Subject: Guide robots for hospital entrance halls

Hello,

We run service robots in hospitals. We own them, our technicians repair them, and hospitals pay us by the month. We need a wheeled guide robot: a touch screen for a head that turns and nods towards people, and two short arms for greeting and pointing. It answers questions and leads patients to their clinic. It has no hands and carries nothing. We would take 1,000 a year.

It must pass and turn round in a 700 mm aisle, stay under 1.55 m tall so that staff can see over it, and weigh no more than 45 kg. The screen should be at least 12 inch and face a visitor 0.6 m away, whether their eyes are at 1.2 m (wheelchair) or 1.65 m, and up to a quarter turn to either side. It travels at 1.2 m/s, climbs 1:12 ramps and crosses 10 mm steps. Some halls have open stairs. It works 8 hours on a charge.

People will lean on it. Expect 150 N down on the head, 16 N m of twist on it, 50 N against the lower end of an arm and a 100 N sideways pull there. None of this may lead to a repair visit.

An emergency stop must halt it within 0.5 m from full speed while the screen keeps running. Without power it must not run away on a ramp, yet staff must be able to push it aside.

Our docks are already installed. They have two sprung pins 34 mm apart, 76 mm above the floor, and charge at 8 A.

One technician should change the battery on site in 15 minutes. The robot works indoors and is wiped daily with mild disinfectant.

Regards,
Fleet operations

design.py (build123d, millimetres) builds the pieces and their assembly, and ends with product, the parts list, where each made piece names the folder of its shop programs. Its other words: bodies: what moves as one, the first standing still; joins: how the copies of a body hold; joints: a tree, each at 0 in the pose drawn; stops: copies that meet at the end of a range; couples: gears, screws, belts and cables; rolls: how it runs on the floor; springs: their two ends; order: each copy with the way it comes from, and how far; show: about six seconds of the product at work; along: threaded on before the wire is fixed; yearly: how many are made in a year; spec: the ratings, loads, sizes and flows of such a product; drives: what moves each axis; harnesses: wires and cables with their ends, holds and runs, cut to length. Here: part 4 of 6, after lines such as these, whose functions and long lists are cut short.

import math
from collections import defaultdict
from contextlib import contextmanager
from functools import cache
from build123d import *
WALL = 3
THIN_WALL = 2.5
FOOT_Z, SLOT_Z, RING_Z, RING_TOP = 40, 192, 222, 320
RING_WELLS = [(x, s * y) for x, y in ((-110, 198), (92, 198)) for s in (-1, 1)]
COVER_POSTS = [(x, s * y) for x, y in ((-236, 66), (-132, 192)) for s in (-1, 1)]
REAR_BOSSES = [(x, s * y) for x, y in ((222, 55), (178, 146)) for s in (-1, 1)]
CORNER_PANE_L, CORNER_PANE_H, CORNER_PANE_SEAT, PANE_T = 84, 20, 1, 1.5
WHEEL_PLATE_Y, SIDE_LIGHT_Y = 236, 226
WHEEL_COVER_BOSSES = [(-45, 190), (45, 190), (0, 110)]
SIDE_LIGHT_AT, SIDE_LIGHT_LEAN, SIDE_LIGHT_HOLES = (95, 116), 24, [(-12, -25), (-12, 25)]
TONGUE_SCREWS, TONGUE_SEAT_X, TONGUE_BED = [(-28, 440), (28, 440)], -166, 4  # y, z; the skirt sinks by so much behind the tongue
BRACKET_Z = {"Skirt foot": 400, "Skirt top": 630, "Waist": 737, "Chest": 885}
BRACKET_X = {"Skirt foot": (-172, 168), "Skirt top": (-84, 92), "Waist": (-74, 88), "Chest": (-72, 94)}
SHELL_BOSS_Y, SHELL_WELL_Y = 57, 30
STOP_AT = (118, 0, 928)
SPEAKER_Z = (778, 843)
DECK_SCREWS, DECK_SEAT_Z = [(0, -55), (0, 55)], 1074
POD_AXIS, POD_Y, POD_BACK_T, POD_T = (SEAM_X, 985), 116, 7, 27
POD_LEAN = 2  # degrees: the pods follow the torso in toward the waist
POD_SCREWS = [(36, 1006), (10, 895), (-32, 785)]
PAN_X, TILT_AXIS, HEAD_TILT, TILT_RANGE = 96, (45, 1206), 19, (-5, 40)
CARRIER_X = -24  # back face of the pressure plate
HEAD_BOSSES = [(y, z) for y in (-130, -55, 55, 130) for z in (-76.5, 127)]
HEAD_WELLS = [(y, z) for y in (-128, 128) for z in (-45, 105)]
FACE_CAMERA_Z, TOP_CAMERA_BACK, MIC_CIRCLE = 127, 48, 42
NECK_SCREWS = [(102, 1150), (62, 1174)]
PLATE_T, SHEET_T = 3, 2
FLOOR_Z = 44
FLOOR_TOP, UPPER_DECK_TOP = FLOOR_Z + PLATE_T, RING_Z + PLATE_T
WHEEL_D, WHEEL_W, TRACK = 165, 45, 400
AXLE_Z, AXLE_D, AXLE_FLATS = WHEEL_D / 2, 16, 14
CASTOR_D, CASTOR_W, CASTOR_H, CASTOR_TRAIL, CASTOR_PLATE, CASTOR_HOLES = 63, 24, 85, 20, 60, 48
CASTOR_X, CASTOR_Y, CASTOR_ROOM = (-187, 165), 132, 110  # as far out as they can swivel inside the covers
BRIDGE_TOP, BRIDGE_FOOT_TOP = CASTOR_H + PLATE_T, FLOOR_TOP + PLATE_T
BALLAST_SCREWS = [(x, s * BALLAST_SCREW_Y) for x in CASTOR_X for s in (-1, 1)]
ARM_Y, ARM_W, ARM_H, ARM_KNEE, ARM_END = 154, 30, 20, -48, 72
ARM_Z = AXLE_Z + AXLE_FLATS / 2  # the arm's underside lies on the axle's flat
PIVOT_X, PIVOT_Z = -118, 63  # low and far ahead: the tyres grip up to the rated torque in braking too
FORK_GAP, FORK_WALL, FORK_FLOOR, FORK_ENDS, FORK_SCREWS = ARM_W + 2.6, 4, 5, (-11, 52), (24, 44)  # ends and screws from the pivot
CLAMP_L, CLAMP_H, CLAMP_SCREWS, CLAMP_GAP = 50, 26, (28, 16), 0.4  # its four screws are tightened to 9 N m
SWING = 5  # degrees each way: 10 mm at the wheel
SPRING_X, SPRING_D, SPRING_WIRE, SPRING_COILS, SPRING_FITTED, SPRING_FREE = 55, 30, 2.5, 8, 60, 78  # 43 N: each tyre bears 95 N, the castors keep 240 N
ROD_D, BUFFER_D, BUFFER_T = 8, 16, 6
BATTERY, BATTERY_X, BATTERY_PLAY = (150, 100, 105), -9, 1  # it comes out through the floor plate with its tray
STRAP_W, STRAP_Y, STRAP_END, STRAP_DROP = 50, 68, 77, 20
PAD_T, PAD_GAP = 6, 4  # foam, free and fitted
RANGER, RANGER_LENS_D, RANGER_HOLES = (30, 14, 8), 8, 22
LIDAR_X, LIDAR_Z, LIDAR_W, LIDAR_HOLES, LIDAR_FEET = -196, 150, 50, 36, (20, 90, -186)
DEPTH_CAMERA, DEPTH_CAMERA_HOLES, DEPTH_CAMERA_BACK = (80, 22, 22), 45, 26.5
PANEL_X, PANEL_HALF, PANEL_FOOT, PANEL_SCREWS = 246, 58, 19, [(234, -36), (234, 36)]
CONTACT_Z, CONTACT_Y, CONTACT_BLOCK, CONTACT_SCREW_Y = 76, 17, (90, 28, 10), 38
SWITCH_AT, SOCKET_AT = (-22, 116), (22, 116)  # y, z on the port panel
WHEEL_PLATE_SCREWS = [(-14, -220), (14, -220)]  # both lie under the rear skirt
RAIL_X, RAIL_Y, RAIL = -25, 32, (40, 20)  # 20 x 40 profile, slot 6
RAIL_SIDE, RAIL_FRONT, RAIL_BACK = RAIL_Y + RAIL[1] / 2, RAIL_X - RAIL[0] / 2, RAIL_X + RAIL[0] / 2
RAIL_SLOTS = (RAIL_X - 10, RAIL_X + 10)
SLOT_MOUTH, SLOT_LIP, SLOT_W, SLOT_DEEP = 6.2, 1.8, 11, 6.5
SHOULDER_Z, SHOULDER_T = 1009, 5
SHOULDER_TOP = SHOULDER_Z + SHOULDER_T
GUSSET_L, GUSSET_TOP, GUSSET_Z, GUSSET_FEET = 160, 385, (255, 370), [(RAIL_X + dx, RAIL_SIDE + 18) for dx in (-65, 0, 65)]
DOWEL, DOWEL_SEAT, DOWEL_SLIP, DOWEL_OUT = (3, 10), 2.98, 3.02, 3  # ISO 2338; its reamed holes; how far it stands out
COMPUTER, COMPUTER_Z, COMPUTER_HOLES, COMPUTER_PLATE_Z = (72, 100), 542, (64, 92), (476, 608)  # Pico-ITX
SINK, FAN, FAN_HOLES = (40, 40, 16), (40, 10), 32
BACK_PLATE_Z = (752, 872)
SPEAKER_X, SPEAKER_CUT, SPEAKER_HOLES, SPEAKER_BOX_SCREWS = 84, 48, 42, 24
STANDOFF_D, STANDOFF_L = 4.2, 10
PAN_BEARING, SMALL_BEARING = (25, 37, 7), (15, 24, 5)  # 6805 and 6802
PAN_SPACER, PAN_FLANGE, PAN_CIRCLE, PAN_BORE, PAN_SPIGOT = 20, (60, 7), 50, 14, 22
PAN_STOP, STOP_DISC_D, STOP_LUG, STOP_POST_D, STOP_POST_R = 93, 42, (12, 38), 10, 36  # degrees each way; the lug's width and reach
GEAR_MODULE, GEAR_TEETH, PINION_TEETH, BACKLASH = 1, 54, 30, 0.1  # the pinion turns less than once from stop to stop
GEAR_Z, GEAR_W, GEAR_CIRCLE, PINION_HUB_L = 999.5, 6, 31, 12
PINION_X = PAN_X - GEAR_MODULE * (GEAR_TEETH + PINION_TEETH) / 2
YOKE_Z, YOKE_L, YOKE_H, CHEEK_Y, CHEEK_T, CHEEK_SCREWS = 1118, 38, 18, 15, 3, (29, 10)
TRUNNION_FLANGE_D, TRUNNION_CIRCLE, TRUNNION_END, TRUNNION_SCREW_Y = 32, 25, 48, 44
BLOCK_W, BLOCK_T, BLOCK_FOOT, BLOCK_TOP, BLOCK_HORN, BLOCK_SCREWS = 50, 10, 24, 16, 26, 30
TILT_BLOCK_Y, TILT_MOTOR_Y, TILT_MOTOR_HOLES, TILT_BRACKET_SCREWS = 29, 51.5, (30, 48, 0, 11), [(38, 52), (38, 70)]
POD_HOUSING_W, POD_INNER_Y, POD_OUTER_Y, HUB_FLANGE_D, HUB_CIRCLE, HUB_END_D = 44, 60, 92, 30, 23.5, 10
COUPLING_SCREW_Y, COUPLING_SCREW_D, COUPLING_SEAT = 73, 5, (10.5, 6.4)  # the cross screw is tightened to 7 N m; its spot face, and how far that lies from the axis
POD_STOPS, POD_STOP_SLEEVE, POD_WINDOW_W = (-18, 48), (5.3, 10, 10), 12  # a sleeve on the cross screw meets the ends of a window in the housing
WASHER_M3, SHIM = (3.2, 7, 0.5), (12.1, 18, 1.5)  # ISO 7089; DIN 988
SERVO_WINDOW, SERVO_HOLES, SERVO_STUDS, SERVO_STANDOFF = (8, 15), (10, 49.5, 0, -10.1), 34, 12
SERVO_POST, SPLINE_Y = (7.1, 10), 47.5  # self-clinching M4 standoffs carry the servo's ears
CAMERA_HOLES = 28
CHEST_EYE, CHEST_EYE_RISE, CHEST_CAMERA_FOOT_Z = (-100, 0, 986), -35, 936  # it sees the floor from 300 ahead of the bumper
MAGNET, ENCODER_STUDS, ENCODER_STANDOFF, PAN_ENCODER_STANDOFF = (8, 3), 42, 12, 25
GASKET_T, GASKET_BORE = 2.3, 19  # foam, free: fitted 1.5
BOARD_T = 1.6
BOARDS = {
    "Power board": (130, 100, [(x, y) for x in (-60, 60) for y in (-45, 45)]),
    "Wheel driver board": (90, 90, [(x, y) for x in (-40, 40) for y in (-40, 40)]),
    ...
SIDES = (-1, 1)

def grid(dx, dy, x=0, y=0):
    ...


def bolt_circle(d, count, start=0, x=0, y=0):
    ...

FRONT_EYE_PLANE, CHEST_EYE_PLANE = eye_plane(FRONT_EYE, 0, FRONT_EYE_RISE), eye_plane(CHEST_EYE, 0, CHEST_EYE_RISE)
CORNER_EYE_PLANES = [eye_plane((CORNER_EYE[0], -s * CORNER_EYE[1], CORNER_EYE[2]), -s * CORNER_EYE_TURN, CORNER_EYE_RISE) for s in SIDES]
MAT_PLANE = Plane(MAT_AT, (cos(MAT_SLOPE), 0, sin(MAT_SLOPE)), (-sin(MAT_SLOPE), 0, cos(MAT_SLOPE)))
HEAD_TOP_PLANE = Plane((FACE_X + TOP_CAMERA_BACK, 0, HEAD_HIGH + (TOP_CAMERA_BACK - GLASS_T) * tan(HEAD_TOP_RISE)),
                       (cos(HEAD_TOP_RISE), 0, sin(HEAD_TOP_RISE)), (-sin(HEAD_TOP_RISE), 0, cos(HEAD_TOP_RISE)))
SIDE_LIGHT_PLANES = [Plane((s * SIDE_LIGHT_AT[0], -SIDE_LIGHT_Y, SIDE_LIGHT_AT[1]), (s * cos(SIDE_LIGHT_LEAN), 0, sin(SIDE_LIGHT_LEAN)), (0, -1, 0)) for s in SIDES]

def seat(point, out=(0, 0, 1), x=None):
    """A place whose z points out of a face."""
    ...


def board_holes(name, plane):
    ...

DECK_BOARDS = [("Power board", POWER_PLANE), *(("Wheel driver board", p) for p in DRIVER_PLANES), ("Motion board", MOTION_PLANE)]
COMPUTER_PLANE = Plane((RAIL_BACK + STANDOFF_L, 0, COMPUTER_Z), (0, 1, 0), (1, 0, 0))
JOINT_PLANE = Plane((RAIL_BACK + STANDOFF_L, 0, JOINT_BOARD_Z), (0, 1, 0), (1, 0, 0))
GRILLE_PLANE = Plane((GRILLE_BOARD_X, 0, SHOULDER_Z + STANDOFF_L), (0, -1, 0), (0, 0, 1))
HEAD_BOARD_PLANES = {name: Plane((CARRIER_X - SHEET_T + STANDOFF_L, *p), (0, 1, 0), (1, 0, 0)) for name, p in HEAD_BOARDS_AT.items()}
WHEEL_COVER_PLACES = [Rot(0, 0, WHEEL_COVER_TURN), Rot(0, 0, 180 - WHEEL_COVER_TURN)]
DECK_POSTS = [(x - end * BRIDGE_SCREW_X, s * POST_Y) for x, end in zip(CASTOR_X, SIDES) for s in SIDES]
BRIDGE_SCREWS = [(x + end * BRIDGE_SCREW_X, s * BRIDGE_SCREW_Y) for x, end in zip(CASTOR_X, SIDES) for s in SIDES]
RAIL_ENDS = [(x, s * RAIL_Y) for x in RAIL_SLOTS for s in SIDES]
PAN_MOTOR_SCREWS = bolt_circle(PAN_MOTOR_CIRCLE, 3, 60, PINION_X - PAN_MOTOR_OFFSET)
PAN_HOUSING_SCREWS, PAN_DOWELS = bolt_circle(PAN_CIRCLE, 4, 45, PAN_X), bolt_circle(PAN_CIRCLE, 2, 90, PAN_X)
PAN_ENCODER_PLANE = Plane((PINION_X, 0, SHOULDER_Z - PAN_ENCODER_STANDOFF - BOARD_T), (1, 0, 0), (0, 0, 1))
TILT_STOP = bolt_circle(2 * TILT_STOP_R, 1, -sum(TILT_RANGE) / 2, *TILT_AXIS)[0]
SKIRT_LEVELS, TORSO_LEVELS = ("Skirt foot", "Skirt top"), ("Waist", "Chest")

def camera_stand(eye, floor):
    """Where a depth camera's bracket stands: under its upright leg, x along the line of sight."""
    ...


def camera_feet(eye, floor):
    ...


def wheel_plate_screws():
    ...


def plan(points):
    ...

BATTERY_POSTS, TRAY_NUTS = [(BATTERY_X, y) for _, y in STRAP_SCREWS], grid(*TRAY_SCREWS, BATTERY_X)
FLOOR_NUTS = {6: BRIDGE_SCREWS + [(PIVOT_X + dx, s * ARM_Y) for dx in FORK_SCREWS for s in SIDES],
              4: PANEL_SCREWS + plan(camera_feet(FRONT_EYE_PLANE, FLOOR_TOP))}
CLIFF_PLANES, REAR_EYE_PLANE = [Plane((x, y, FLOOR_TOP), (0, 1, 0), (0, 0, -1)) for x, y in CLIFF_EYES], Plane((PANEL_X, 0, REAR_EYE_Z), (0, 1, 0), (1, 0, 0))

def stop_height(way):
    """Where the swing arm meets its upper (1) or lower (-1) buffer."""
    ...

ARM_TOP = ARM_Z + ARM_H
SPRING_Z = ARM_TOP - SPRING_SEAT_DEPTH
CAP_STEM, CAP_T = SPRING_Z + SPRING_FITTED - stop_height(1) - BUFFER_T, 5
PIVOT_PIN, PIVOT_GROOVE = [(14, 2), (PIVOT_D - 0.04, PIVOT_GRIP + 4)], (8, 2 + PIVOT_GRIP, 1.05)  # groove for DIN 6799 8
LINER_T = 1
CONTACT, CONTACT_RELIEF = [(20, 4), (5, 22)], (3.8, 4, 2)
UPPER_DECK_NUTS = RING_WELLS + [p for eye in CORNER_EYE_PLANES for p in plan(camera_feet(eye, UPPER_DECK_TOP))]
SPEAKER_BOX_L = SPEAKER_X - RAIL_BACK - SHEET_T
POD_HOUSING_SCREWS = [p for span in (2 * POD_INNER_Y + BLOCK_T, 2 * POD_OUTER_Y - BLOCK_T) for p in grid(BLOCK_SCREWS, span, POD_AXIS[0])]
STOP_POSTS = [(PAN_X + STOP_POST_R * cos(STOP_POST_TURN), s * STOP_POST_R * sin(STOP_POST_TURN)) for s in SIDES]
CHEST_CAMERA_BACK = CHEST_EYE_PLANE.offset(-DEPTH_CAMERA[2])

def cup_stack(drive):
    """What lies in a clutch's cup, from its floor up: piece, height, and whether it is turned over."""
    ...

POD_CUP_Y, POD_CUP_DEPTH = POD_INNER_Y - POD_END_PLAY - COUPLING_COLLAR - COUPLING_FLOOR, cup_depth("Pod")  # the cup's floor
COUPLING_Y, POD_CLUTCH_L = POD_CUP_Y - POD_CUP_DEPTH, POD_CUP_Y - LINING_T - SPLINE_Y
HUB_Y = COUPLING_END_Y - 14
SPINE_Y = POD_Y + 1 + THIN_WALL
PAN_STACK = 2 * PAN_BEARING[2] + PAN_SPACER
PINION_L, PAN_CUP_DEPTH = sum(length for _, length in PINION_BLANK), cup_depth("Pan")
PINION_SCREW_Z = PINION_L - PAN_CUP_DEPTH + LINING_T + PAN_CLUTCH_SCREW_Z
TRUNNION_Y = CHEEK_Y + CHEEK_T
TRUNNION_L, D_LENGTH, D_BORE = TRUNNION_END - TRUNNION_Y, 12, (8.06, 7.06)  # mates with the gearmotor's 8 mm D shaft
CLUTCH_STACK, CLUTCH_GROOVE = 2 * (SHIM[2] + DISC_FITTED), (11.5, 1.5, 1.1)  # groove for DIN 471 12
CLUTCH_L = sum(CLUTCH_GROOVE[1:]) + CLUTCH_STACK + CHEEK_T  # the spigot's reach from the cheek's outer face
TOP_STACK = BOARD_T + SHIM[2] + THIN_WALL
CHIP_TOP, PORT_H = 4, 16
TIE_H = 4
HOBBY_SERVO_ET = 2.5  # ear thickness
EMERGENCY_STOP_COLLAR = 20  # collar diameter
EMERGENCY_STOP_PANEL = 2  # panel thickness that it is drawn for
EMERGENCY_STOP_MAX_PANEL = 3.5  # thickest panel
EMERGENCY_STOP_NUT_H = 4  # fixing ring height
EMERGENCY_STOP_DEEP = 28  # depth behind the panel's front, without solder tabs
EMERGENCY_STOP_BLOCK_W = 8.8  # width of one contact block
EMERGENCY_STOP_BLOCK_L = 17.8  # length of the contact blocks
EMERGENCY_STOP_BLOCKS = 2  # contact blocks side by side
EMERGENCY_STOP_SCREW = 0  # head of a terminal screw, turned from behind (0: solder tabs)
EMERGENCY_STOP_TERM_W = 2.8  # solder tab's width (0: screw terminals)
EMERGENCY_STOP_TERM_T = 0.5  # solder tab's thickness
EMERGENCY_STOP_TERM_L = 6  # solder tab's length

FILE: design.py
def make_emergency_stop_contacts():
    top = -EMERGENCY_STOP_MAX_PANEL - EMERGENCY_STOP_NUT_H - 2
    with BuildPart() as contacts:
        with Locations((0, 0, top - 3)):
            Box(EMERGENCY_STOP_COLLAR, EMERGENCY_STOP_COLLAR, 6)  # coupling on the body's end
        fillet(contacts.edges().filter_by(Axis.Z), 2)
        with Locations((0, 0, (top - 6 - EMERGENCY_STOP_DEEP) / 2)):
            with GridLocations(EMERGENCY_STOP_BLOCK_W, 0, EMERGENCY_STOP_BLOCKS, 1):
                Box(EMERGENCY_STOP_BLOCK_W - 0.3, EMERGENCY_STOP_BLOCK_L, EMERGENCY_STOP_DEEP + top - 6)
        if EMERGENCY_STOP_SCREW:
            with GridLocations(EMERGENCY_STOP_BLOCK_W, EMERGENCY_STOP_BLOCK_L, EMERGENCY_STOP_BLOCKS, 2):
                with Locations((0, 0, 8 - EMERGENCY_STOP_DEEP)):
                    Box(4.5, 12, 4.5, mode=Mode.SUBTRACT)  # the wire goes in at the block's end
            with GridLocations(EMERGENCY_STOP_BLOCK_W, EMERGENCY_STOP_BLOCK_L - 10, EMERGENCY_STOP_BLOCKS, 2):
                with Locations((0, 0, -EMERGENCY_STOP_DEEP)):
                    Cylinder(EMERGENCY_STOP_SCREW / 2 + 0.5, 6, mode=Mode.SUBTRACT)
                with Locations((0, 0, 2.2 - EMERGENCY_STOP_DEEP)):
                    Cylinder(EMERGENCY_STOP_SCREW / 2, 2.4)  # terminal screw, sunk
                with Locations((0, 0, 1 - EMERGENCY_STOP_DEEP)):
                    Box(EMERGENCY_STOP_SCREW, 1, 1.6, mode=Mode.SUBTRACT)
        else:
            with Locations((0, 0, -EMERGENCY_STOP_DEEP - EMERGENCY_STOP_TERM_L / 2)):
                with GridLocations(EMERGENCY_STOP_BLOCK_W, EMERGENCY_STOP_BLOCK_L - 1.6 * EMERGENCY_STOP_TERM_W, EMERGENCY_STOP_BLOCKS, 2):
                    Box(EMERGENCY_STOP_TERM_W, EMERGENCY_STOP_TERM_T, EMERGENCY_STOP_TERM_L)
    return contacts.part


WORM_GEAR_MOTOR_BOX_L = 58  # gearbox length
WORM_GEAR_MOTOR_BOX_W = 40  # gearbox width
WORM_GEAR_MOTOR_BOX_H = 33  # gearbox height
WORM_GEAR_MOTOR_END = 18  # from the shaft to the gearbox's far end
WORM_GEAR_MOTOR_MOTOR = 31.5  # motor diameter
WORM_GEAR_MOTOR_MOTOR_L = 52  # motor length
WORM_GEAR_MOTOR_SHAFT = 8  # output shaft's diameter
WORM_GEAR_MOTOR_OUT = 15  # shaft beyond the mounting face
WORM_GEAR_MOTOR_FLAT = 7  # shaft across its flat
WORM_GEAR_MOTOR_FLAT_L = 12  # length of the flat
WORM_GEAR_MOTOR_BACK = 0  # shaft beyond the other side (0 = one shaft end)
WORM_GEAR_MOTOR_BOSS = 13  # diameter of the bush round the shaft
WORM_GEAR_MOTOR_BOSS_H = 1  # height of that bush
WORM_GEAR_MOTOR_HX = 48  # fixing holes, along the gearbox
WORM_GEAR_MOTOR_HY = 30  # fixing holes, across
WORM_GEAR_MOTOR_SCREW = 4  # fixing thread, metric coarse
WORM_GEAR_MOTOR_DEEP = 6  # depth of the thread


def make_worm_gear_motor_gearbox():
    mid = WORM_GEAR_MOTOR_END - WORM_GEAR_MOTOR_BOX_L / 2
    with BuildPart() as gearbox:
        with Locations((mid, 0, -WORM_GEAR_MOTOR_BOX_H / 2)):
            Box(WORM_GEAR_MOTOR_BOX_L, WORM_GEAR_MOTOR_BOX_W, WORM_GEAR_MOTOR_BOX_H)
        fillet(gearbox.edges().filter_by(Axis.Z), 3)
        with BuildSketch(Plane.XY.offset(-2)):
            with Locations((mid, 0)):
                RectangleRounded(WORM_GEAR_MOTOR_BOX_L, WORM_GEAR_MOTOR_BOX_W, 3)
                RectangleRounded(WORM_GEAR_MOTOR_BOX_L - 0.8, WORM_GEAR_MOTOR_BOX_W - 0.8, 2.6, mode=Mode.SUBTRACT)
        extrude(amount=-0.4, mode=Mode.SUBTRACT)  # the joint under the cover plate
        with Locations((0, 0, WORM_GEAR_MOTOR_BOSS_H / 2)):
            Cylinder(WORM_GEAR_MOTOR_BOSS / 2, WORM_GEAR_MOTOR_BOSS_H)
        with Locations((0, 0, -WORM_GEAR_MOTOR_BOX_H / 2)):
            Cylinder(WORM_GEAR_MOTOR_SHAFT / 2 + 0.05, 2 * WORM_GEAR_MOTOR_BOX_H, mode=Mode.SUBTRACT)
        with Locations(*[(mid + x * WORM_GEAR_MOTOR_HX / 2, y * WORM_GEAR_MOTOR_HY / 2, -WORM_GEAR_MOTOR_DEEP / 2) for x in (-1, 1) for y in (-1, 1)]):
            Cylinder(WORM_GEAR_MOTOR_SCREW / 2, WORM_GEAR_MOTOR_DEEP, mode=Mode.SUBTRACT)
    return gearbox.part


def make_worm_gear_motor_motor():
    back = WORM_GEAR_MOTOR_END - WORM_GEAR_MOTOR_BOX_L - WORM_GEAR_MOTOR_MOTOR_L
    with BuildPart() as motor:
        with Locations(Location((back + WORM_GEAR_MOTOR_MOTOR_L / 2, 0, -WORM_GEAR_MOTOR_BOX_H / 2), (0, 90, 0))):
            Cylinder(WORM_GEAR_MOTOR_MOTOR / 2, WORM_GEAR_MOTOR_MOTOR_L)
        fillet(motor.faces().sort_by(Axis.X)[0].edges(), 1.5)
        with Locations(Location((back - 1.2, 0, -WORM_GEAR_MOTOR_BOX_H / 2), (0, 90, 0))):
            Cylinder(WORM_GEAR_MOTOR_MOTOR * 0.2, 2.4)  # the rear bearing
    return motor.part


def make_worm_gear_motor_tags():
    back = WORM_GEAR_MOTOR_END - WORM_GEAR_MOTOR_BOX_L - WORM_GEAR_MOTOR_MOTOR_L
    with BuildPart() as tags:
        with Locations((back - 4, WORM_GEAR_MOTOR_MOTOR * 0.33, -WORM_GEAR_MOTOR_BOX_H / 2), (back - 4, -WORM_GEAR_MOTOR_MOTOR * 0.33, -WORM_GEAR_MOTOR_BOX_H / 2)):
            Box(8, 0.5, 2.8)
            Cylinder(0.6, 3, rotation=(90, 0, 0), mode=Mode.SUBTRACT)
    return tags.part


def make_worm_gear_motor_shaft():
    with BuildPart() as shaft:
        with Locations((0, 0, (WORM_GEAR_MOTOR_OUT - WORM_GEAR_MOTOR_BOX_H - WORM_GEAR_MOTOR_BACK) / 2)):
            Cylinder(WORM_GEAR_MOTOR_SHAFT / 2, WORM_GEAR_MOTOR_OUT + WORM_GEAR_MOTOR_BOX_H + WORM_GEAR_MOTOR_BACK)
        chamfer(shaft.edges().filter_by(GeomType.CIRCLE), 0.4)
        with Locations((WORM_GEAR_MOTOR_FLAT, 0, WORM_GEAR_MOTOR_OUT - WORM_GEAR_MOTOR_FLAT_L / 2)):
            Box(WORM_GEAR_MOTOR_SHAFT, WORM_GEAR_MOTOR_SHAFT, WORM_GEAR_MOTOR_FLAT_L, mode=Mode.SUBTRACT)
        if WORM_GEAR_MOTOR_BACK:
            with Locations((WORM_GEAR_MOTOR_FLAT, 0, WORM_GEAR_MOTOR_FLAT_L / 2 - WORM_GEAR_MOTOR_BOX_H - WORM_GEAR_MOTOR_BACK)):
                Box(WORM_GEAR_MOTOR_SHAFT, WORM_GEAR_MOTOR_SHAFT, WORM_GEAR_MOTOR_FLAT_L, mode=Mode.SUBTRACT)
    return shaft.part


# ======== Where each copy goes, in the order of assembly
PLACES, BODIES, JOINS, JOINTS, STOPS, SPRINGS, DRIVES, WHEELS, ORDER = defaultdict(list), defaultdict(list), [], [], [], [], [], [], []
BENCHES, TIES = [ORDER], {}
X, Y, Z = Vector(1, 0, 0), Vector(0, 1, 0), Vector(0, 0, 1)
HAND = {-1: "left", 1: "right"}
HEAD = Pos(TILT_AXIS[0], 0, TILT_AXIS[1]) * Rot(0, HEAD_TILT, 0)


def normal(place):
    return Plane(place).z_dir


def placed(piece, places=Location(), body="chassis"):
    """Books copies of a piece and gives their names."""
    names = []
    for place in places if isinstance(places, list) else [places]:
        PLACES[piece].append(place)
        names.append(f"{piece}-{len(PLACES[piece])}")
    BODIES[body] += names
    return names


def unit(name, parts, place, body="chassis"):
    return [placed(f"{name} {part}", place, body)[0] for part in parts]


def step(names, way, travel):
    BENCHES[-1].append({"put": names, "from": [round(v, 5) for v in way], "travel": travel} if BENCHES[-1] else {"put": names})


def fit(piece, places=Location(), way=Z, travel=30, body="chassis", **joins):
    """One step: the copies come from a side; press=, glue= and the like name what they are joined to."""
    names = placed(piece, places, body)
    step(names, way, travel)
    JOINS.extend([name, other, how] for how, other in joins.items() for name in names)
    return names[0]


def screw(size, places, body="chassis"):
    """Screws go in along their own axis."""
    for way in dict.fromkeys(tuple(round(v, 5) + 0 for v in normal(p)) for p in places):
        fit(size, [p for p in places if (normal(p) - Vector(way)).length < 1e-3], way, float(size.rpartition("x")[2]) + 2, body)


@contextmanager
def aside(name, way, travel):
    """What is built on a bench and then fitted as one."""
    BENCHES.append([])
    yield
    steps = BENCHES.pop()
    BENCHES[-1].append({"group": name, "steps": steps})
    step(["@" + name], way, travel)


def hinge(name, on, moves, at, axis, **more):
    JOINTS.append({"name": name, "type": "hinge", "on": on, "moves": moves, "at": list(at), "axis": list(axis), **more})


def bearing(size, place, way, travel, outer_body, inner_body, housing):
    names = placed(f"Bearing {size} outer ring", place, outer_body) + placed(f"Bearing {size} inner ring", place, inner_body)
    step(names, way, travel)
    JOINS.append([names[0], housing, "press"])


def above(points, z):
    return [Pos(x, y, z) for x, y in points]


def below(points, z):
    return [seat((x, y, z), -Z) for x, y in points]


def rail_screws(faces, t):
    """M5 screws through a sheet t thick into the slot nuts at places on a rail's face."""
    screw("Button screw M5x8", [face * Pos(0, 0, t) for face in faces])


def rail_side(side, points):
    return [seat((x, side * RAIL_SIDE, z), Y * side, X) for x, z in points]


def rail_backs(heights):
    return [seat((RAIL_BACK, s * RAIL_Y, z), X, Y) for s in SIDES for z in heights]


def fit_board(name, plane, body="chassis", frame=Location()):
    fit(name, frame * plane.location, normal(frame * plane.location), 15, body)
    screw("Button screw M3x6", [frame * plane.location * Pos(x, y, BOARD_T) for x, y in BOARDS[name][2]], body)


def standoffs(points, way, plate, body="chassis", frame=Location()):
    places = [frame * seat(p - way * STANDOFF_L, way) for p in points]
    fit("Clinch standoff", places, -normal(places[0]), STANDOFF_L + 2, body, press=plate)  # clinched: the sheet flows into an undercut


def clinch(d, places, plate, body="chassis"):
    """Nuts on the side of a sheet that faces away from their screws."""
    fit(f"Clinch nut M{d}", places, normal(places[0]), 3, body, press=plate)  # clinched likewise


def fit_clutch(drive, floor, body):
    """Fills a cup from its floor; a press holds the springs down while the circlip goes in."""
    for piece, height, turned_over in cup_stack(drive):
        fit(piece, floor * seat((0, 0, height), -Z) if turned_over else floor, normal(floor), 20, body)
        floor = floor * Pos(0, 0, height)


def fit_range_sensor(eye, t):
    fit("Range sensor", eye.location, -eye.z_dir, 10)
    screw("Button screw M3x8", [eye.location * p for p in above(bolt_circle(RANGER_HOLES, 2), t)])


def tie(name, on, at, out, along, bundle, body="chassis"):
    """A self-adhesive mount that holds a bundle of this diameter."""
    mount = fit("Tie mount", seat(at, out, along), Z if "bracket" in on else out, 20, body, glue=on)
    TIES[name] = {"tie": mount, "at": list(Vector(at) + out * (TIE_H + bundle / 2)), "along": list(Vector(along).normalized())}
    return mount


# ---- Floor plate, castors and posts
fit("Floor plate", Pos(0, 0, FLOOR_Z))
clinch(6, below(FLOOR_NUTS[6], FLOOR_Z), "Floor plate-1")
clinch(4, below(FLOOR_NUTS[4], FLOOR_Z), "Floor plate-1")
clinch(5, above(TRAY_NUTS, FLOOR_TOP), "Floor plate-1")
for eye in CLIFF_PLANES:
    fit_range_sensor(eye, PLATE_T)
fit("Ballast", above([(x, 0) for x in CASTOR_X], FLOOR_TOP))
screw("Button screw M6x12", below(BALLAST_SCREWS, FLOOR_Z))
for end, x in zip(("front", "rear"), CASTOR_X):
    with aside(f"{end} bridge", Z, 90):
        bridge = fit("Castor bridge", Pos(x, 0, 0) * Rot(0, 0, 180 * (x > 0)))
        if end == "front":
            clinch(4, below(grid(*LIDAR_FEET), CASTOR_H), bridge)
        for s in SIDES:
            place, name = Pos(x, s * CASTOR_Y, CASTOR_H), f"{end} {HAND[s]} castor"
            parts = placed("Castor plate", place) + placed("Castor fork", place, name + " fork") + placed("Castor wheel", place, name + " wheel")
            step(parts, -Z, 30)
            screw("Button screw M6x12", above(grid(CASTOR_HOLES, CASTOR_HOLES, x, s * CASTOR_Y), BRIDGE_TOP))
            fit("Lock nut M6", below(grid(CASTOR_HOLES, CASTOR_HOLES, x, s * CASTOR_Y), CASTOR_H - 2), -Z, 9)
            hinge(name + " swivel", "chassis", name + " fork", place.position, Z, holds_by="load")
            hinge(name + " wheel", name + " fork", name + " wheel", (x + CASTOR_TRAIL, s * CASTOR_Y, CASTOR_D / 2), -Y)
            WHEELS.append([name + " wheel", parts[2]])
screw("Button screw M6x10", above(BRIDGE_SCREWS, BRIDGE_FOOT_TOP))
fit("Deck post", above(DECK_POSTS, BRIDGE_FOOT_TOP))
screw("Button screw M5x16", below(DECK_POSTS, FLOOR_Z))
fit("Cover post", above(COVER_POSTS, FLOOR_TOP))
screw("Button screw M4x12", below(COVER_POSTS, FLOOR_Z))

# ---- Sprung drive wheels
for s in SIDES:
    y, arm_body, wheel_body = s * ARM_Y, f"{HAND[s]} swing arm", f"{HAND[s]} wheel"
    fit("Pivot fork", Pos(PIVOT_X, y, FLOOR_TOP))
    screw("Button screw M6x12", above([(PIVOT_X + dx, y) for dx in FORK_SCREWS], FLOOR_TOP + FORK_FLOOR))
    rod = fit("Spring rod", Pos(SPRING_X, y, FLOOR_TOP))
    screw("Button screw M6x12", below([(SPRING_X, y)], FLOOR_Z))
    lower = fit("Buffer", Pos(SPRING_X, y, stop_height(-1) - BUFFER_T), Z, 80, glue=rod)
    with aside(arm_body, Z, 110):
        arm = fit("Swing arm", seat((0, y + ARM_W / 2, 0), -Y, X), body=arm_body)
        for k in SIDES:
            fit("Pivot bush", seat((PIVOT_X, y + k * ARM_W / 2, PIVOT_Z), Y * k), Y * k, 12, arm_body, press=arm)  # sold oversize for an H7 bore and drawn as fitted
        hub = seat((0, s * TRACK / 2, AXLE_Z), Y * s, X)
        motor = placed("Hub motor stator", hub, arm_body) + placed("Hub motor rotor", hub, wheel_body) + placed("Tyre", hub, wheel_body)
        step(motor, -Z, 30)
        fit("Axle clamp", Pos(0, y, ARM_Z - CLAMP_GAP - CLAMP_H), -Z, 25, arm_body)
        screw("Cap screw M6x35", above(grid(*CLAMP_SCREWS, 0, y), ARM_TOP), arm_body)
    pin = seat((PIVOT_X, y - s * (FORK_GAP / 2 + FORK_WALL + PIVOT_PIN[0][1]), PIVOT_Z), Y * s, X)
    fit("Pivot pin", pin, Y * -s, 50)
    fit("E-clip", pin * Pos(0, 0, PIVOT_GROOVE[1]), -X, 14)
    spring = fit("Wheel spring", Pos(SPRING_X, y, SPRING_Z), Z, 40)
    with aside(f"{HAND[s]} spring cap", Z, 50):
        cap = fit("Spring cap", Pos(SPRING_X, y, stop_height(1) + BUFFER_T))
        upper = fit("Buffer", Pos(SPRING_X, y, stop_height(1)), -Z, 10, glue=cap)
    screw("Cap screw M5x50", [Pos(SPRING_X, y, SPRING_Z + SPRING_FITTED + CAP_T)])
    hinge(f"{HAND[s]} suspension", "chassis", arm_body, (PIVOT_X, y, PIVOT_Z), -Y, range=[-SWING, SWING])
    hinge(wheel_body, arm_body, wheel_body, hub.position, -Y)
    STOPS += [{"joint": f"{HAND[s]} suspension", "at": k * SWING, "between": [arm, buffer]} for k, buffer in zip(SIDES, (lower, upper))]
    SPRINGS.append({"copy": spring, "from": ["chassis", [SPRING_X, y, SPRING_Z + SPRING_FITTED]], "to": [arm_body, [SPRING_X, y, SPRING_Z]]})
    DRIVES.append({"joint": wheel_body, "by": motor[:2], "rated": 4, "peak": 10, "speed": 834, "brake": False})  # 1.2 m/s
    WHEELS.append([wheel_body, motor[2]])


# ---- Lidar and front camera
def mount_depth_camera(back):
    fit("Depth camera", back.location, back.z_dir, 10)
    screw("Button screw M3x6", [back.location * p for p in below([(s * DEPTH_CAMERA_HOLES / 2, 0) for s in SIDES], -SHEET_T)])


def fit_depth_camera(bracket, eye, floor):
    fit(bracket, camera_stand(eye, floor)[0].location)
    screw("Button screw M4x8", above(plan(camera_feet(eye, floor)), floor + SHEET_T))
    mount_depth_camera(eye.offset(-DEPTH_CAMERA_BACK))


fit_depth_camera("Front camera bracket", FRONT_EYE_PLANE, FLOOR_TOP)
with aside("lidar", Z, 30):
    fit("Lidar bracket", Pos(LIDAR_X, 0, BRIDGE_TOP))
    fit("Lidar", Pos(LIDAR_X, 0, LIDAR_Z))
    screw("Button screw M3x6", below(grid(LIDAR_HOLES, LIDAR_HOLES, LIDAR_X), LIDAR_Z - SHEET_T))
screw("Button screw M4x8", above(grid(*LIDAR_FEET), BRIDGE_TOP + SHEET_T))
for name, y in (("bridge", 0), ("cliff", -18)):
    tie(name, "Castor bridge-1", (CASTOR_X[0] + 26, y, BRIDGE_TOP), Z, X, 3)

# ---- Upper deck and column
GUSSET_NUTS = {s: rail_side(s, [(x, z) for x in RAIL_SLOTS for z in GUSSET_Z]) for s in SIDES}
BRACKET_NUTS = {(k, s): rail_side(s, [(x, z) for x in RAIL_SLOTS]) for k, z in BRACKET_Z.items() for s in SIDES}
CHEST_CAMERA_NUTS = [seat((RAIL_FRONT, s * RAIL_Y, CHEST_CAMERA_FOOT_Z), -X, Y) for s in SIDES]
SLOT_NUTS = sum([*GUSSET_NUTS.values(), *BRACKET_NUTS.values(), CHEST_CAMERA_NUTS], rail_backs(COMPUTER_PLATE_Z + BACK_PLATE_Z))
with aside("column", Z, 40):
    fit("Upper deck", Pos(0, 0, RING_Z))
    clinch(5, below([(x, s * y) for x, y in GUSSET_FEET for s in SIDES], RING_Z), "Upper deck-1")
    clinch(4, below(UPPER_DECK_NUTS, RING_Z), "Upper deck-1")
    standoffs([p for board in DECK_BOARDS for p in board_holes(*board)], Z, "Upper deck-1")
    for s in SIDES:
        with aside(f"{HAND[s]} rail", Z, 30):
            rail = fit("Column rail", Pos(RAIL_X, s * RAIL_Y, UPPER_DECK_TOP))
            fit("Dowel", [face * Pos(0, 0, DOWEL_OUT - DOWEL[1]) for face in rail_side(s, [(RAIL_X, z) for z in BRACKET_Z.values()])], Y * s, 10, press=rail)
    screw("Button screw M5x12", below(RAIL_ENDS, RING_Z))
    for z in sorted({round(face.position.Z) for face in SLOT_NUTS}):
        fit("Slot nut", [face * Pos(0, 0, -SLOT_LIP) for face in SLOT_NUTS if round(face.position.Z) == z], Z, SHOULDER_Z + 8 - z)
    for s in SIDES:
        fit("Gusset", Pos(RAIL_X, s * RAIL_SIDE, UPPER_DECK_TOP) * Rot(0, 0, 90 - 90 * s), Y * s, 20)
        rail_screws(GUSSET_NUTS[s], PLATE_T)
        screw("Button screw M5x8", above([(x, s * y) for x, y in GUSSET_FEET], UPPER_DECK_TOP + PLATE_T))
screw("Button screw M5x12", above(DECK_POSTS, UPPER_DECK_TOP))
for eye in CORNER_EYE_PLANES:
    fit_depth_camera("Corner camera bracket", eye, UPPER_DECK_TOP)
for board in DECK_BOARDS:
    fit_board(*board)
ANTENNAS = [(172, s * 100) for s in SIDES]
fit("Antenna", above(ANTENNAS, UPPER_DECK_TOP), glue="Upper deck-1")

# ---- The battery goes in from below, strapped to its tray: four screws and one plug change it. Then the port panel
BATTERY_TOP = FLOOR_Z + BATTERY[2]
with aside("battery", -Z, 120):
    fit("Battery tray", Pos(BATTERY_X, 0, FLOOR_Z - SHEET_T))
    fit("Battery post", above(BATTERY_POSTS, FLOOR_Z))
    screw("Button screw M5x12", below(BATTERY_POSTS, FLOOR_Z - SHEET_T))
    fit("Battery", Pos(BATTERY_X, 0, FLOOR_Z))
    with aside("battery strap", Z, 34):
        fit("Battery strap", Pos(BATTERY_X, 0, BATTERY_TOP - STRAP_DROP))
        fit("Battery pad", Pos(BATTERY_X, 0, BATTERY_TOP + PAD_GAP - PAD_T), -Z, 30, glue="Battery strap-1")
    screw("Button screw M5x12", above(BATTERY_POSTS, BATTERY_TOP - STRAP_DROP + PLATE_T))
screw("Button screw M5x8", below(TRAY_NUTS, FLOOR_Z - SHEET_T))
PANEL_FACE, NUT_M5 = PANEL_X + SHEET_T, 4.7
with aside("port panel", X, 40):
    clinch(4, [seat((PANEL_X, s * CONTACT_SCREW_Y, CONTACT_Z), -X) for s in SIDES], fit("Port panel"))
    fit_range_sensor(REAR_EYE_PLANE, SHEET_T)
    with aside("charging contacts", X, 20):
        fit("Contact block", seat((PANEL_FACE, 0, CONTACT_Z), X, Y))
        fit("Charging contact", [seat((PANEL_FACE + CONTACT_BLOCK[2] + CONTACT[0][1], s * CONTACT_Y, CONTACT_Z), -X) for s in SIDES], X, 24)
        for x in (PANEL_FACE, PANEL_FACE - NUT_M5 - 0.8):  # a ring terminal lies between the two nuts
            fit("Nut M5", [seat((x, s * CONTACT_Y, CONTACT_Z), -X) for s in SIDES], -X, 14)
    screw("Button screw M4x16", [seat((PANEL_FACE + CONTACT_BLOCK[2], s * CONTACT_SCREW_Y, CONTACT_Z), X) for s in SIDES])
    for piece, at in (("Main switch", SWITCH_AT), ("Service socket", SOCKET_AT)):
        fit(piece, seat((PANEL_FACE, *at), X, Y), X, 30)
        fit("Panel nut M22", seat((PANEL_X, *at), -X), -X, 28)
screw("Button screw M4x8", above(PANEL_SCREWS, FLOOR_TOP + SHEET_T))

# ---- Computer, speakers and the shoulder's joint board
COLUMN_BACK, SINK_PLACE = seat((RAIL_BACK, 0, 0), X, Y), COMPUTER_PLANE.offset(CHIP_TOP).location * Rot(0, 0, 90)
with aside("computer", X, 30):
    fit("Computer plate", COLUMN_BACK)
    standoffs([COMPUTER_PLANE.from_local_coords(p) for p in grid(*COMPUTER_HOLES)], X, "Computer plate-1")
    fit("Computer", COMPUTER_PLANE.location, X)
    screw("Button screw M3x6", [COMPUTER_PLANE.location * p for p in above(grid(*COMPUTER_HOLES), BOARD_T)])
    fit("Heat sink", SINK_PLACE, X, glue="Computer-1")  # thermal adhesive
    step(placed("Fan frame", SINK_PLACE * Pos(0, 0, SINK[2])) + placed("Fan rotor", SINK_PLACE * Pos(0, 0, SINK[2]), "fan"), X, 15)
    screw("Button screw M3x16", [SINK_PLACE * p for p in above(grid(FAN_HOLES, FAN_HOLES), SINK[2] + FAN[1])])
rail_screws(rail_backs(COMPUTER_PLATE_Z), SHEET_T)
hinge("fan", "chassis", "fan", SINK_PLACE.position, X)  # it runs whenever the computer does

with aside("speakers", X, 30):
    clinch(4, [seat((RAIL_BACK, s * SPEAKER_BOX_SCREWS / 2, z), -X) for z in SPEAKER_Z for s in SIDES], fit("Back plate", COLUMN_BACK))
    standoffs(board_holes("Joint board", JOINT_PLANE), X, "Back plate-1")
    boxes = [COLUMN_BACK * Pos(0, z, SHEET_T) for z in SPEAKER_Z]
    fit("Speaker box", boxes, X)
    screw("Button screw M4x8", [box * Pos(s * SPEAKER_BOX_SCREWS / 2, 0, THIN_WALL) for box in boxes for s in SIDES])
    for k, box in enumerate(boxes, 1):
        with aside(f"speaker {k}", X, 36):  # its leads are soldered on at the bench
            step(unit("Speaker", ("frame", "magnet", "cone", "terminals"), box * Pos(0, 0, SPEAKER_BOX_L)), X, 36)
    screw("Tapping screw 2.9x9.5", [box * p for box in boxes for p in above(grid(SPEAKER_HOLES, SPEAKER_HOLES), SPEAKER_BOX_L + 0.8)])
    fit_board("Joint board", JOINT_PLANE)
rail_screws(rail_backs(BACK_PLATE_Z), SHEET_T)

# ---- Shell brackets
for s in SIDES:
    for level, z in BRACKET_Z.items():
        with aside(f"{HAND[s]} {level.lower()} bracket", Y * s, 25):
            bracket = fit(f"{level} bracket", Pos(0, 0, z) * Rot(90 - 90 * s, 0, 0))
            clinch(4, [seat((BRACKET_X[level][1] - SHEET_T, s * SHELL_WELL_Y, z), -X)], bracket)
    rail_screws([nut for level in BRACKET_Z for nut in BRACKET_NUTS[level, s]], SHEET_T)

# ---- Shoulder plate with the pan drive and the pod drives
PAN_SHAFT_PLACE, SERVO_Y = Pos(PAN_X, 0, GEAR_Z), POD_INNER_Y - SERVO_STANDOFF - SERVO_POST[1] - HOBBY_SERVO_ET
with aside("shoulder", Z, 60):
    fit("Shoulder plate", Pos(0, 0, SHOULDER_Z))
    standoffs(board_holes("Grille light board", GRILLE_PLANE), Z, "Shoulder plate-1")
    with aside("pan bearings", Z, 20):
        fit("Pan housing", Pos(PAN_X, 0, SHOULDER_TOP))
        fit("Dowel", above(PAN_DOWELS, SHOULDER_TOP - DOWEL_OUT), -Z, 10, press="Pan housing-1")
        bearing(6805, Pos(PAN_X, 0, SHOULDER_TOP + PAN_BEARING[2] + PAN_SPACER), -Z, 40, "chassis", "neck", "Pan housing-1")
        for spacer, body in (("Pan spacer", "chassis"), ("Pan inner spacer", "neck")):
            fit(spacer, Pos(PAN_X, 0, SHOULDER_TOP + PAN_BEARING[2]), -Z, 32, body)
        bearing(6805, Pos(PAN_X, 0, SHOULDER_TOP), -Z, 12, "chassis", "neck", "Pan housing-1")
    screw("Button screw M4x12", below(PAN_HOUSING_SCREWS, SHOULDER_Z))
    PAN_MOTOR = placed("Pan motor", seat((PINION_X, 0, SHOULDER_TOP), -Z, Y))
    PINION_PLACE = Pos(PINION_X, 0, GEAR_Z - 0.5 - PINION_HUB_L) * Rot(0, 0, 180 / PINION_TEETH)
    PAN_MOTOR += placed("Pan motor shaft", Pos(PINION_X, 0, SHOULDER_TOP) * Rot(0, 0, 180 / PINION_TEETH) * Rot(0, 180, 0), "pan pinion")
    step(PAN_MOTOR, Z, 30)
    fit("Washer M3", below(PAN_MOTOR_SCREWS, SHOULDER_Z), -Z, 5)
    screw("Button screw M3x8", below(PAN_MOTOR_SCREWS, SHOULDER_Z - WASHER_M3[2]))  # the gearbox takes 3 at most
    fit("Pan shaft", PAN_SHAFT_PLACE, -Z, 135, "neck")
    fit("Circlip", Pos(PAN_X, 0, SHOULDER_TOP + PAN_STACK), Z, 95, "neck")
    fit("Pan gear", PAN_SHAFT_PLACE, -Z, 10, "neck")
    fit("Stop arm", PAN_SHAFT_PLACE * Pos(0, 0, -PLATE_T), -Z, 10, "neck")
    screw("Button screw M3x12", below(bolt_circle(GEAR_CIRCLE, 6, 0, PAN_X), GEAR_Z - PLATE_T), "neck")
    fit("Stop post", below(STOP_POSTS, SHOULDER_Z), -Z, 16)
    screw("Button screw M5x12", above(STOP_POSTS, SHOULDER_TOP))
    with aside("pan clutch", -Z, 18):
        fit("Pan pinion", PINION_PLACE, body="pan pinion")
        fit_clutch("Pan", PINION_PLACE * Pos(0, 0, PINION_L - PAN_CUP_DEPTH), "pan pinion")
    screw("Set screw M4x5", [PINION_PLACE * seat((0, 7.5, PINION_SCREW_Z), Y)], "pan pinion")
    fit("Encoder magnet", PINION_PLACE, -Z, 6, "pan pinion", glue="Pan pinion-1")
    fit("Pan encoder standoff", below(plan(board_holes("Encoder board", PAN_ENCODER_PLANE)), SHOULDER_Z), -Z, 10)
    fit("Encoder board", PAN_ENCODER_PLANE.location, -Z, 10)
    screw("Button screw M3x6", [PAN_ENCODER_PLANE.location * p for p in below(BOARDS["Encoder board"][2], 0)])
    fit("Deck standoff", above(DECK_SCREWS, SHOULDER_TOP))
    screw("Button screw M4x12", below(DECK_SCREWS, SHOULDER_Z))
    for s in SIDES:
        pod_link, inward = f"{HAND[s]} pod", Y * -s
        inner, outer = (seat((POD_AXIS[0], s * y, POD_AXIS[1]), Y * out, X * out) for y, out in ((POD_INNER_Y, -s), (POD_OUTER_Y, s)))
        servo = seat((POD_AXIS[0], s * SERVO_Y, POD_AXIS[1]), Y * s, X * -s)
        with aside(f"{HAND[s]} pod drive", -Z, 30):
            housing = fit("Pod housing", inner)
            for face in (inner, outer):
                bearing(6802, face * Pos(0, 0, -SMALL_BEARING[2]), normal(face), 8, "chassis", pod_link, housing)
            with aside(f"{HAND[s]} pod clutch", inward, 25):
                fit("Pod coupling", seat((POD_AXIS[0], s * COUPLING_Y, POD_AXIS[1]), Y * s, X), body=pod_link)
                fit_clutch("Pod", seat((POD_AXIS[0], s * POD_CUP_Y, POD_AXIS[1]), inward, X), pod_link)
            fit("Servo standoff", [inner * p for p in above(bolt_circle(SERVO_STUDS, 2), 0)], inward, 10)
            with aside(f"{HAND[s]} servo", inward, 15):
                mount = seat((POD_AXIS[0], s * (POD_INNER_Y - SERVO_STANDOFF), POD_AXIS[1]), inward, X * s)
                plate = fit("Servo plate", mount)
                fit("Clinch standoff M4", [mount * p for p in above(grid(*SERVO_HOLES), 0)], Y * s, SERVO_POST[1] + 2, press=plate)
                motor = placed("Servo case", servo * Rot(0, 0, 90)) + placed("Servo output", seat(servo.position, Y * s, X), pod_link)
                step(motor, inward, 20)
                screw("Button screw M4x12", [servo * p for p in below(grid(*SERVO_HOLES), 0)])
            screw("Button screw M3x8", [inner * p for p in above(bolt_circle(SERVO_STUDS, 2), SERVO_STANDOFF + SHEET_T)])
        hinge(pod_link, "chassis", pod_link, servo.position, Y, range=list(POD_STOPS))  # it works from -15 to 45; a sweep to both stops sets a slipped clutch back
        DRIVES.append({"joint": pod_link, "by": motor, "rated": 0.7, "peak": 1.8, "speed": 45, "brake": False})
    screw("Button screw M4x12", above(POD_HOUSING_SCREWS, SHOULDER_TOP))
    fit_board("Grille light board", GRILLE_PLANE)
screw("Button screw M5x12", above(RAIL_ENDS, SHOULDER_TOP))
with aside("chest camera", -X, 30):
    fit("Chest camera bracket")
    mount_depth_camera(CHEST_CAMERA_BACK)
rail_screws(CHEST_CAMERA_NUTS, SHEET_T)
hinge("head pan", "chassis", "neck", PAN_SHAFT_PLACE.position, Z, range=[-PAN_STOP, PAN_STOP])  # its encoder is absolute; it works to 90 each way
STOPS += [{"joint": "head pan", "at": s * PAN_STOP, "between": ["Stop arm-1", f"Stop post-{k}"]} for k, s in enumerate(SIDES, 1)]
hinge("pan pinion", "chassis", "pan pinion", PINION_PLACE.position, Z)
DRIVES.append({"joint": "head pan", "by": PAN_MOTOR, "rated": 1.2, "peak": 2.2, "speed": 90, "brake": False})  # the driver's current limit sets the peak

# ---- Tie mounts for the looms
tie("middle", "Upper deck-1", (RAIL_X, 0, UPPER_DECK_TOP), Z, X, 4)
tie("rear left", "Upper deck-1", (140, -16, RING_Z), -Z, X, 10)
tie("rear right", "Upper deck-1", (140, 24, RING_Z), -Z, X, 3)
for k, s in enumerate(SIDES, 1):
    tie(f"{HAND[s]} motor", "Upper deck-1", (-76, s * 98, RING_Z), -Z, X, 7)
    tie(f"{HAND[s]} bus", "Upper deck-1", (-100, s * 88, UPPER_DECK_TOP), Z, (1, s, 0), 3)
    tie(f"{HAND[s]} front light", "Upper deck-1", (-58, s * 160, RING_Z), -Z, X, 3)
    tie(f"{HAND[s]} rear light", "Upper deck-1", (52, s * 164, RING_Z), -Z, X, 2)
    tie(f"{HAND[s]} antenna foot", "Upper deck-1", (74, s * 78, UPPER_DECK_TOP), Z, X, 1.5)
    tie(f"{HAND[s]} antenna", f"Gusset-{k}", (-4, s * (RAIL_SIDE + PLATE_T), 340), Y * s, Z, 1.5)
for k, z in enumerate((345, 420, 540, 660, 780, 900), 1):
    tie(f"power {k}", "Column rail-2", (RAIL_X, RAIL_Y - RAIL[1] / 2, z), -Y, Z, 7)
for k, (z, bundle) in enumerate(((340, 7), (410, 7), (700, 4), (800, 3.5), (900, 3)), 1):
    tie(f"data {k}", "Column rail-1", (RAIL_X, RAIL[1] / 2 - RAIL_Y, z), Y, Z, bundle)
tie("waist", "Waist bracket-2", (40, RAIL_SIDE, BRACKET_Z["Waist"]), -Y, Z, 5)
BODY_WIRED = tie("chest", "Chest bracket-2", (54, RAIL_SIDE, BRACKET_Z["Chest"]), -Y, Z, 6)

# ---- Base covers: a long driver reaches their screws through the sensor ring
with aside("sensor ring", Z, 930):
    fit("Sensor ring")
    for eye in CORNER_EYE_PLANES:
        fit("Corner window", eye.offset(CORNER_PANE_SEAT).location, eye.z_dir, 25, glue="Sensor ring-1")
screw("Button screw M4x8", above(RING_WELLS, UPPER_DECK_TOP + WALL))
with aside("front cover", -X, 260):
    fit("Front cover")
    fit("Bumper", way=-X, travel=40, glue="Front cover-1")
    fit("Front window", FRONT_EYE_PLANE.location, FRONT_EYE_PLANE.z_dir, 30, glue="Front cover-1")
    fit("Slot liner", Pos(0, 0, SLOT_Z), glue="Front cover-1")
screw("Button screw M4x12", above(COVER_POSTS, SLOT_Z + LINER_T))
fit("Rear cover", way=X, travel=180)
screw("Tapping screw 3.5x13", above(REAR_BOSSES, UPPER_DECK_TOP))
for s, place in zip(SIDES, WHEEL_COVER_PLACES):
    inward = Plane(place).y_dir
    with aside(f"{HAND[s]} wheel cover", -inward, 60):
        cover = fit(f"Wheel cover {HAND[s]}", place)
        for guide in ("Light guide", "Light guide mirrored"):
            fit(guide, place, inward, 20, glue=cover)
        boards = [place * plane.offset(-BOARD_T).location for plane in SIDE_LIGHT_PLANES]
        fit("Side light board", boards, inward, 15)
        screw("Tapping screw 2.9x9.5", [board * p for board in boards for p in below(SIDE_LIGHT_HOLES, 0)])
        with aside(f"{HAND[s]} wheel plate", inward, 20):
            clinch(4, [place * p for p in below(WHEEL_PLATE_SCREWS, RING_Z - SHEET_T)], fit("Wheel plate", place))
        screw("Tapping screw 3.5x13", [place * seat((x, SHEET_T - WHEEL_PLATE_Y, z), Y) for x, z in WHEEL_COVER_BOSSES])
screw("Button screw M4x8", above(plan(wheel_plate_screws()), UPPER_DECK_TOP))


# ---- Skirt, torso and pods
def front_screws(levels):
    screw("Tapping screw 3.5x9.5", [seat((BRACKET_X[k][0] + SHEET_T, s * SHELL_BOSS_Y, BRACKET_Z[k]), X) for k in levels for s in SIDES])


def rear_screws(levels):
    screw("Button screw M4x8", [seat((BRACKET_X[k][1] + WALL, s * SHELL_WELL_Y, BRACKET_Z[k]), X) for k in levels for s in SIDES])


with aside("front shells", -X, 220):
    fit("Torso front")
    for piece in ("Chest panel", "Chest window"):
        fit(piece, way=-X, travel=50, glue="Torso front-1")
    fit("Skirt front", way=X, travel=200)
    screw("Tapping screw 3.5x9.5", [seat((TONGUE_SEAT_X + WALL, y, z), X) for y, z in TONGUE_SCREWS])
front_screws(BRACKET_Z)
fit("Skirt rear", way=X, travel=200)
rear_screws(SKIRT_LEVELS)
for s in SIDES:
    fit(f"Pod pocket {HAND[s]}", way=X, travel=150, glue="Torso front-1")  # its flange laps the torso's seam
    pod_link, root = f"{HAND[s]} pod", Pos(POD_AXIS[0], s * (POD_Y + 1), POD_AXIS[1])
    pod, hub = root * Rot(-s * POD_LEAN, 0, 0) * root.inverse(), seat((POD_AXIS[0], s * HUB_Y, POD_AXIS[1]), Y * s, X)
    out = Plane(pod).y_dir * s
    with aside(pod_link, Y * s, 55):
        fit("Pod hub", hub, body=pod_link)
        fit(f"Pod back {HAND[s]}", pod, Y * s, 10, pod_link)
        fit("Pod spine", seat((POD_AXIS[0], s * SPINE_Y, POD_AXIS[1]), Y * s, X * -s), Y * s, 10, pod_link)
        screw("Button screw M3x8", [seat((x, s * (SPINE_Y + SHEET_T), z), Y * s) for x, z in bolt_circle(HUB_CIRCLE, 4, 45, *POD_AXIS)], pod_link)
        shell = fit(f"Pod shell {HAND[s]}", pod, out, 15, pod_link)
        screw("Tapping screw 2.9x9.5", [pod * seat((x, s * (POD_Y + POD_BACK_T - 2), z), Y * -s) for x, z in POD_SCREWS], pod_link)
        fit(f"Forearm cover {HAND[s]}", pod, out, 35, pod_link, glue=shell)
    cross = seat((POD_AXIS[0] + COUPLING_SEAT[1], s * COUPLING_SCREW_Y, POD_AXIS[1]), X)
    fit("Pod stop sleeve", cross, X, 20, pod_link)
    screw("Cap screw M5x25", [cross * Pos(0, 0, POD_STOP_SLEEVE[2])], pod_link)
STOPS += [{"joint": f"{HAND[s]} pod", "at": end, "between": [f"Pod stop sleeve-{k}", f"Pod housing-{k}"]} for k, s in enumerate(SIDES, 1) for end in POD_STOPS]
STOP_PLACE = seat(STOP_AT, X, Y)
with aside("torso rear", X, 160):
    fit("Torso rear")
    step(placed("Stop button body", STOP_PLACE) + placed("Stop button head", STOP_PLACE, "stop button"), X, 32)
    fit("Stop button nut", seat(Vector(STOP_AT) - X * (WALL - EMERGENCY_STOP_PANEL), X), -X, 12)
    fit("Stop button contacts", STOP_PLACE, -X, 10)
rear_screws(TORSO_LEVELS)
JOINTS.append({"name": "stop button", "type": "slide", "on": "chassis", "moves": "stop button", "at": list(STOP_AT), "axis": [-1, 0, 0], "range": [0, 4],
               "holds_by": ["Stop button head-1", "Stop button body-1"]})
with aside("deck", Z, 120):
    fit("Deck")
    for piece in ("Grille bezel", "Lit grille"):
        fit(piece, travel=40, glue="Deck-1")
screw("Button screw M4x12", above(DECK_SCREWS, DECK_SEAT_Z + THIN_WALL))
fit("Mat", MAT_PLANE.location, MAT_PLANE.z_dir, 8, glue="Deck-1")  # self-adhesive

# ---- Neck
fit("Yoke block", Pos(PAN_X, 0, YOKE_Z), Z, 22, "neck")
screw("Button screw M4x12", [seat((PAN_X + s * YOKE_L / 2, 0, YOKE_Z + YOKE_H / 2), X * s) for s in SIDES], "neck")
TRUNNIONS = {s: seat((TILT_AXIS[0], s * TRUNNION_Y, TILT_AXIS[1]), Y * s, X) for s in SIDES}
for s in SIDES:
    with aside(f"{HAND[s]} cheek", Y * s, 15):
        plate = fit("Clutch cheek" if s > 0 else "Yoke cheek", seat((TILT_AXIS[0], max(s * CHEEK_Y, s * TRUNNION_Y), TILT_AXIS[1]), -Y, X), body="neck")
        fit("Stop post", seat((TILT_STOP[0], s * TRUNNION_Y, TILT_STOP[1]), Y * s), Y * s, 10, "neck")
        screw("Button screw M5x12", [seat((TILT_STOP[0], s * CHEEK_Y, TILT_STOP[1]), Y * -s)], "neck")
        if s < 0:
            trunnion = fit("Encoder trunnion", TRUNNIONS[s], -Y, 10, "neck")
            screw("Button screw M3x8", [TRUNNIONS[s] * p for p in below(bolt_circle(TRUNNION_CIRCLE, 4, 45), -CHEEK_T)], "neck")
            fit("Encoder magnet", TRUNNIONS[s] * Pos(0, 0, TRUNNION_L - MAGNET[1]), -Y, 6, "neck", glue=trunnion)
        else:  # a hand on the head slips the clutch as far as the stops; the encoder goes on reading true
            fit("Clutch lining", TRUNNIONS[s], Y, 10, "neck")
            fit("Drive trunnion", TRUNNIONS[s] * Pos(0, 0, -CLUTCH_L), Y, 15, "neck")
            inside = seat((TILT_AXIS[0], CHEEK_Y, TILT_AXIS[1]), -Y, X)
            for piece, place in (("Shim", Location()), ("Disc spring", Pos(0, 0, SHIM[2])), ("Disc spring", seat((0, 0, CLUTCH_STACK - SHIM[2]), -Z)),
                                 ("Shim", Pos(0, 0, CLUTCH_STACK - SHIM[2])), ("Clutch circlip", Pos(0, 0, CLUTCH_STACK))):
                fit(piece, inside * place, -Y, 10, "neck")
            tie("neck", plate, (82, CHEEK_Y, 1168), -Y, (-1, 0, 1.6), 6, "neck")
    screw("Button screw M3x12", [seat((x, s * TRUNNION_Y, z), Y * s) for x, z in grid(*CHEEK_SCREWS, PAN_X, YOKE_Z + YOKE_H / 2)], "neck")
for s in SIDES:
    fit(f"Neck cover {HAND[s]}", way=Y * s, travel=55, body="neck")
    screw("Button screw M3x6", [seat((x, s * (TRUNNION_Y + THIN_WALL), z), Y * s) for x, z in NECK_SCREWS], "neck")

# ---- Head
BEHIND = Plane(HEAD).x_dir
CARRIER = HEAD * seat((CARRIER_X - SHEET_T, 0, 0), X, Y)
for k, s in enumerate(SIDES, 1):
    block = HEAD * seat((0, s * TILT_BLOCK_Y, 0), Y * -s, Z * -s)
    with aside(f"{HAND[s]} tilt bearing", Y * s, 24):
        bearing(6802, block * Pos(0, 0, -SMALL_BEARING[2]), Y * -s, 8, "head", "neck", fit("Bearing block", block, body="head"))
with aside("tilt motor", Y, 25):
    motor = HEAD * seat((0, TILT_MOTOR_Y, 0), -Y, X)
    clinch(4, [CARRIER * p for p in above(TILT_BRACKET_SCREWS, 2 * SHEET_T)], fit("Tilt bracket", HEAD, body="head"), "head")
    TILT_MOTOR = unit("Tilt motor", ("tags", "can", "gearbox"), motor * Rot(0, 0, -90), "head") + placed("Tilt motor shaft", seat(motor.position, -Y, X), "neck")
    step(TILT_MOTOR, Y, 20)
    screw("Button screw M4x6", [motor * p for p in above(grid(*TILT_MOTOR_HOLES), SHEET_T)], "head")
screw("Set screw M4x5", [TRUNNIONS[1] * seat((8, 0, TRUNNION_SCREW_Y - TRUNNION_Y), X)], "neck")
with aside("pressure plate", -BEHIND, 40):
    clinch(3, [CARRIER * p for p in below(HEAD_WELLS, 0)], fit("Pressure plate", CARRIER, body="head"), "head")
    standoffs([p for board in HEAD_BOARD_PLANES.items() for p in board_holes(*board)], X, "Pressure plate-1", "head", HEAD)
    fit("Face camera", CARRIER * seat((0, FACE_CAMERA_Z, 0), -Z, X), -BEHIND, 10, "head")
    screw("Button screw M3x6", [CARRIER * Pos(s * CAMERA_HOLES / 2, FACE_CAMERA_Z, SHEET_T) for s in SIDES], "head")
screw("Button screw M4x8", [CARRIER * p for p in below(grid(2 * TILT_BLOCK_Y + BLOCK_T, BLOCK_SCREWS), 0)], "head")
screw("Button screw M4x6", [CARRIER * p for p in below(TILT_BRACKET_SCREWS, 0)], "head")
ENCODER_PLANE = Plane((0, -TILT_BLOCK_Y - BLOCK_T - ENCODER_STANDOFF - BOARD_T, 0), -X, Y)
fit("Encoder standoff", [HEAD * seat((0, -TILT_BLOCK_Y - BLOCK_T, s * ENCODER_STUDS / 2), -Y) for s in SIDES], -Y, 10, "head")
fit("Encoder board", HEAD * ENCODER_PLANE.location, -Y, 5, "head")
screw("Button screw M3x6", [HEAD * ENCODER_PLANE.location * p for p in below(BOARDS["Encoder board"][2], 0)], "head")
for board in HEAD_BOARD_PLANES.items():
    fit_board(*board, "head", HEAD)
HEAD_WIRED = tie("crown", "Pressure plate-1", (HEAD * Pos(CARRIER_X, 0, 68)).position, BEHIND, normal(HEAD), 6, "head")
HEAD_TOP = HEAD * HEAD_TOP_PLANE.location
with aside("head rim", -BEHIND, 100):
    fit("Head rim", HEAD, body="head")
    fit("Microphone gasket", HEAD_TOP * Pos(0, 0, -THIN_WALL - GASKET_T), -normal(HEAD_TOP), 10, "head", glue="Head rim-1")
    fit("Shim", HEAD_TOP * Pos(0, 0, BOARD_T - TOP_STACK), -normal(HEAD_TOP), 10, "head")  # sets the gasket's squeeze
    fit("Microphone board", HEAD_TOP * Pos(0, 0, -TOP_STACK), -normal(HEAD_TOP), 10, "head", glue="Microphone gasket-1")
    fit("Upward camera", HEAD_TOP * Pos(0, 0, -TOP_STACK), -normal(HEAD_TOP), 15, "head")
    fit("Camera bezel", HEAD_TOP, normal(HEAD_TOP), 10, "head")
    step(placed("Touch glass", HEAD, "head") + placed("Display", HEAD, "head"), -BEHIND, 15)
    JOINS.append(["Touch glass-1", "Head rim-1", "glue"])
screw("Tapping screw 2.9x9.5", [CARRIER * p for p in above(HEAD_BOSSES, SHEET_T)], "head")
fit("Head back", HEAD, X, 130, "head")
screw("Button screw M3x6", [CARRIER * p for p in above(HEAD_WELLS, SHEET_T + THIN_WALL)], "head")
hinge("head tilt", "neck", "head", HEAD.position, Y, range=[end - HEAD_TILT for end in TILT_RANGE])
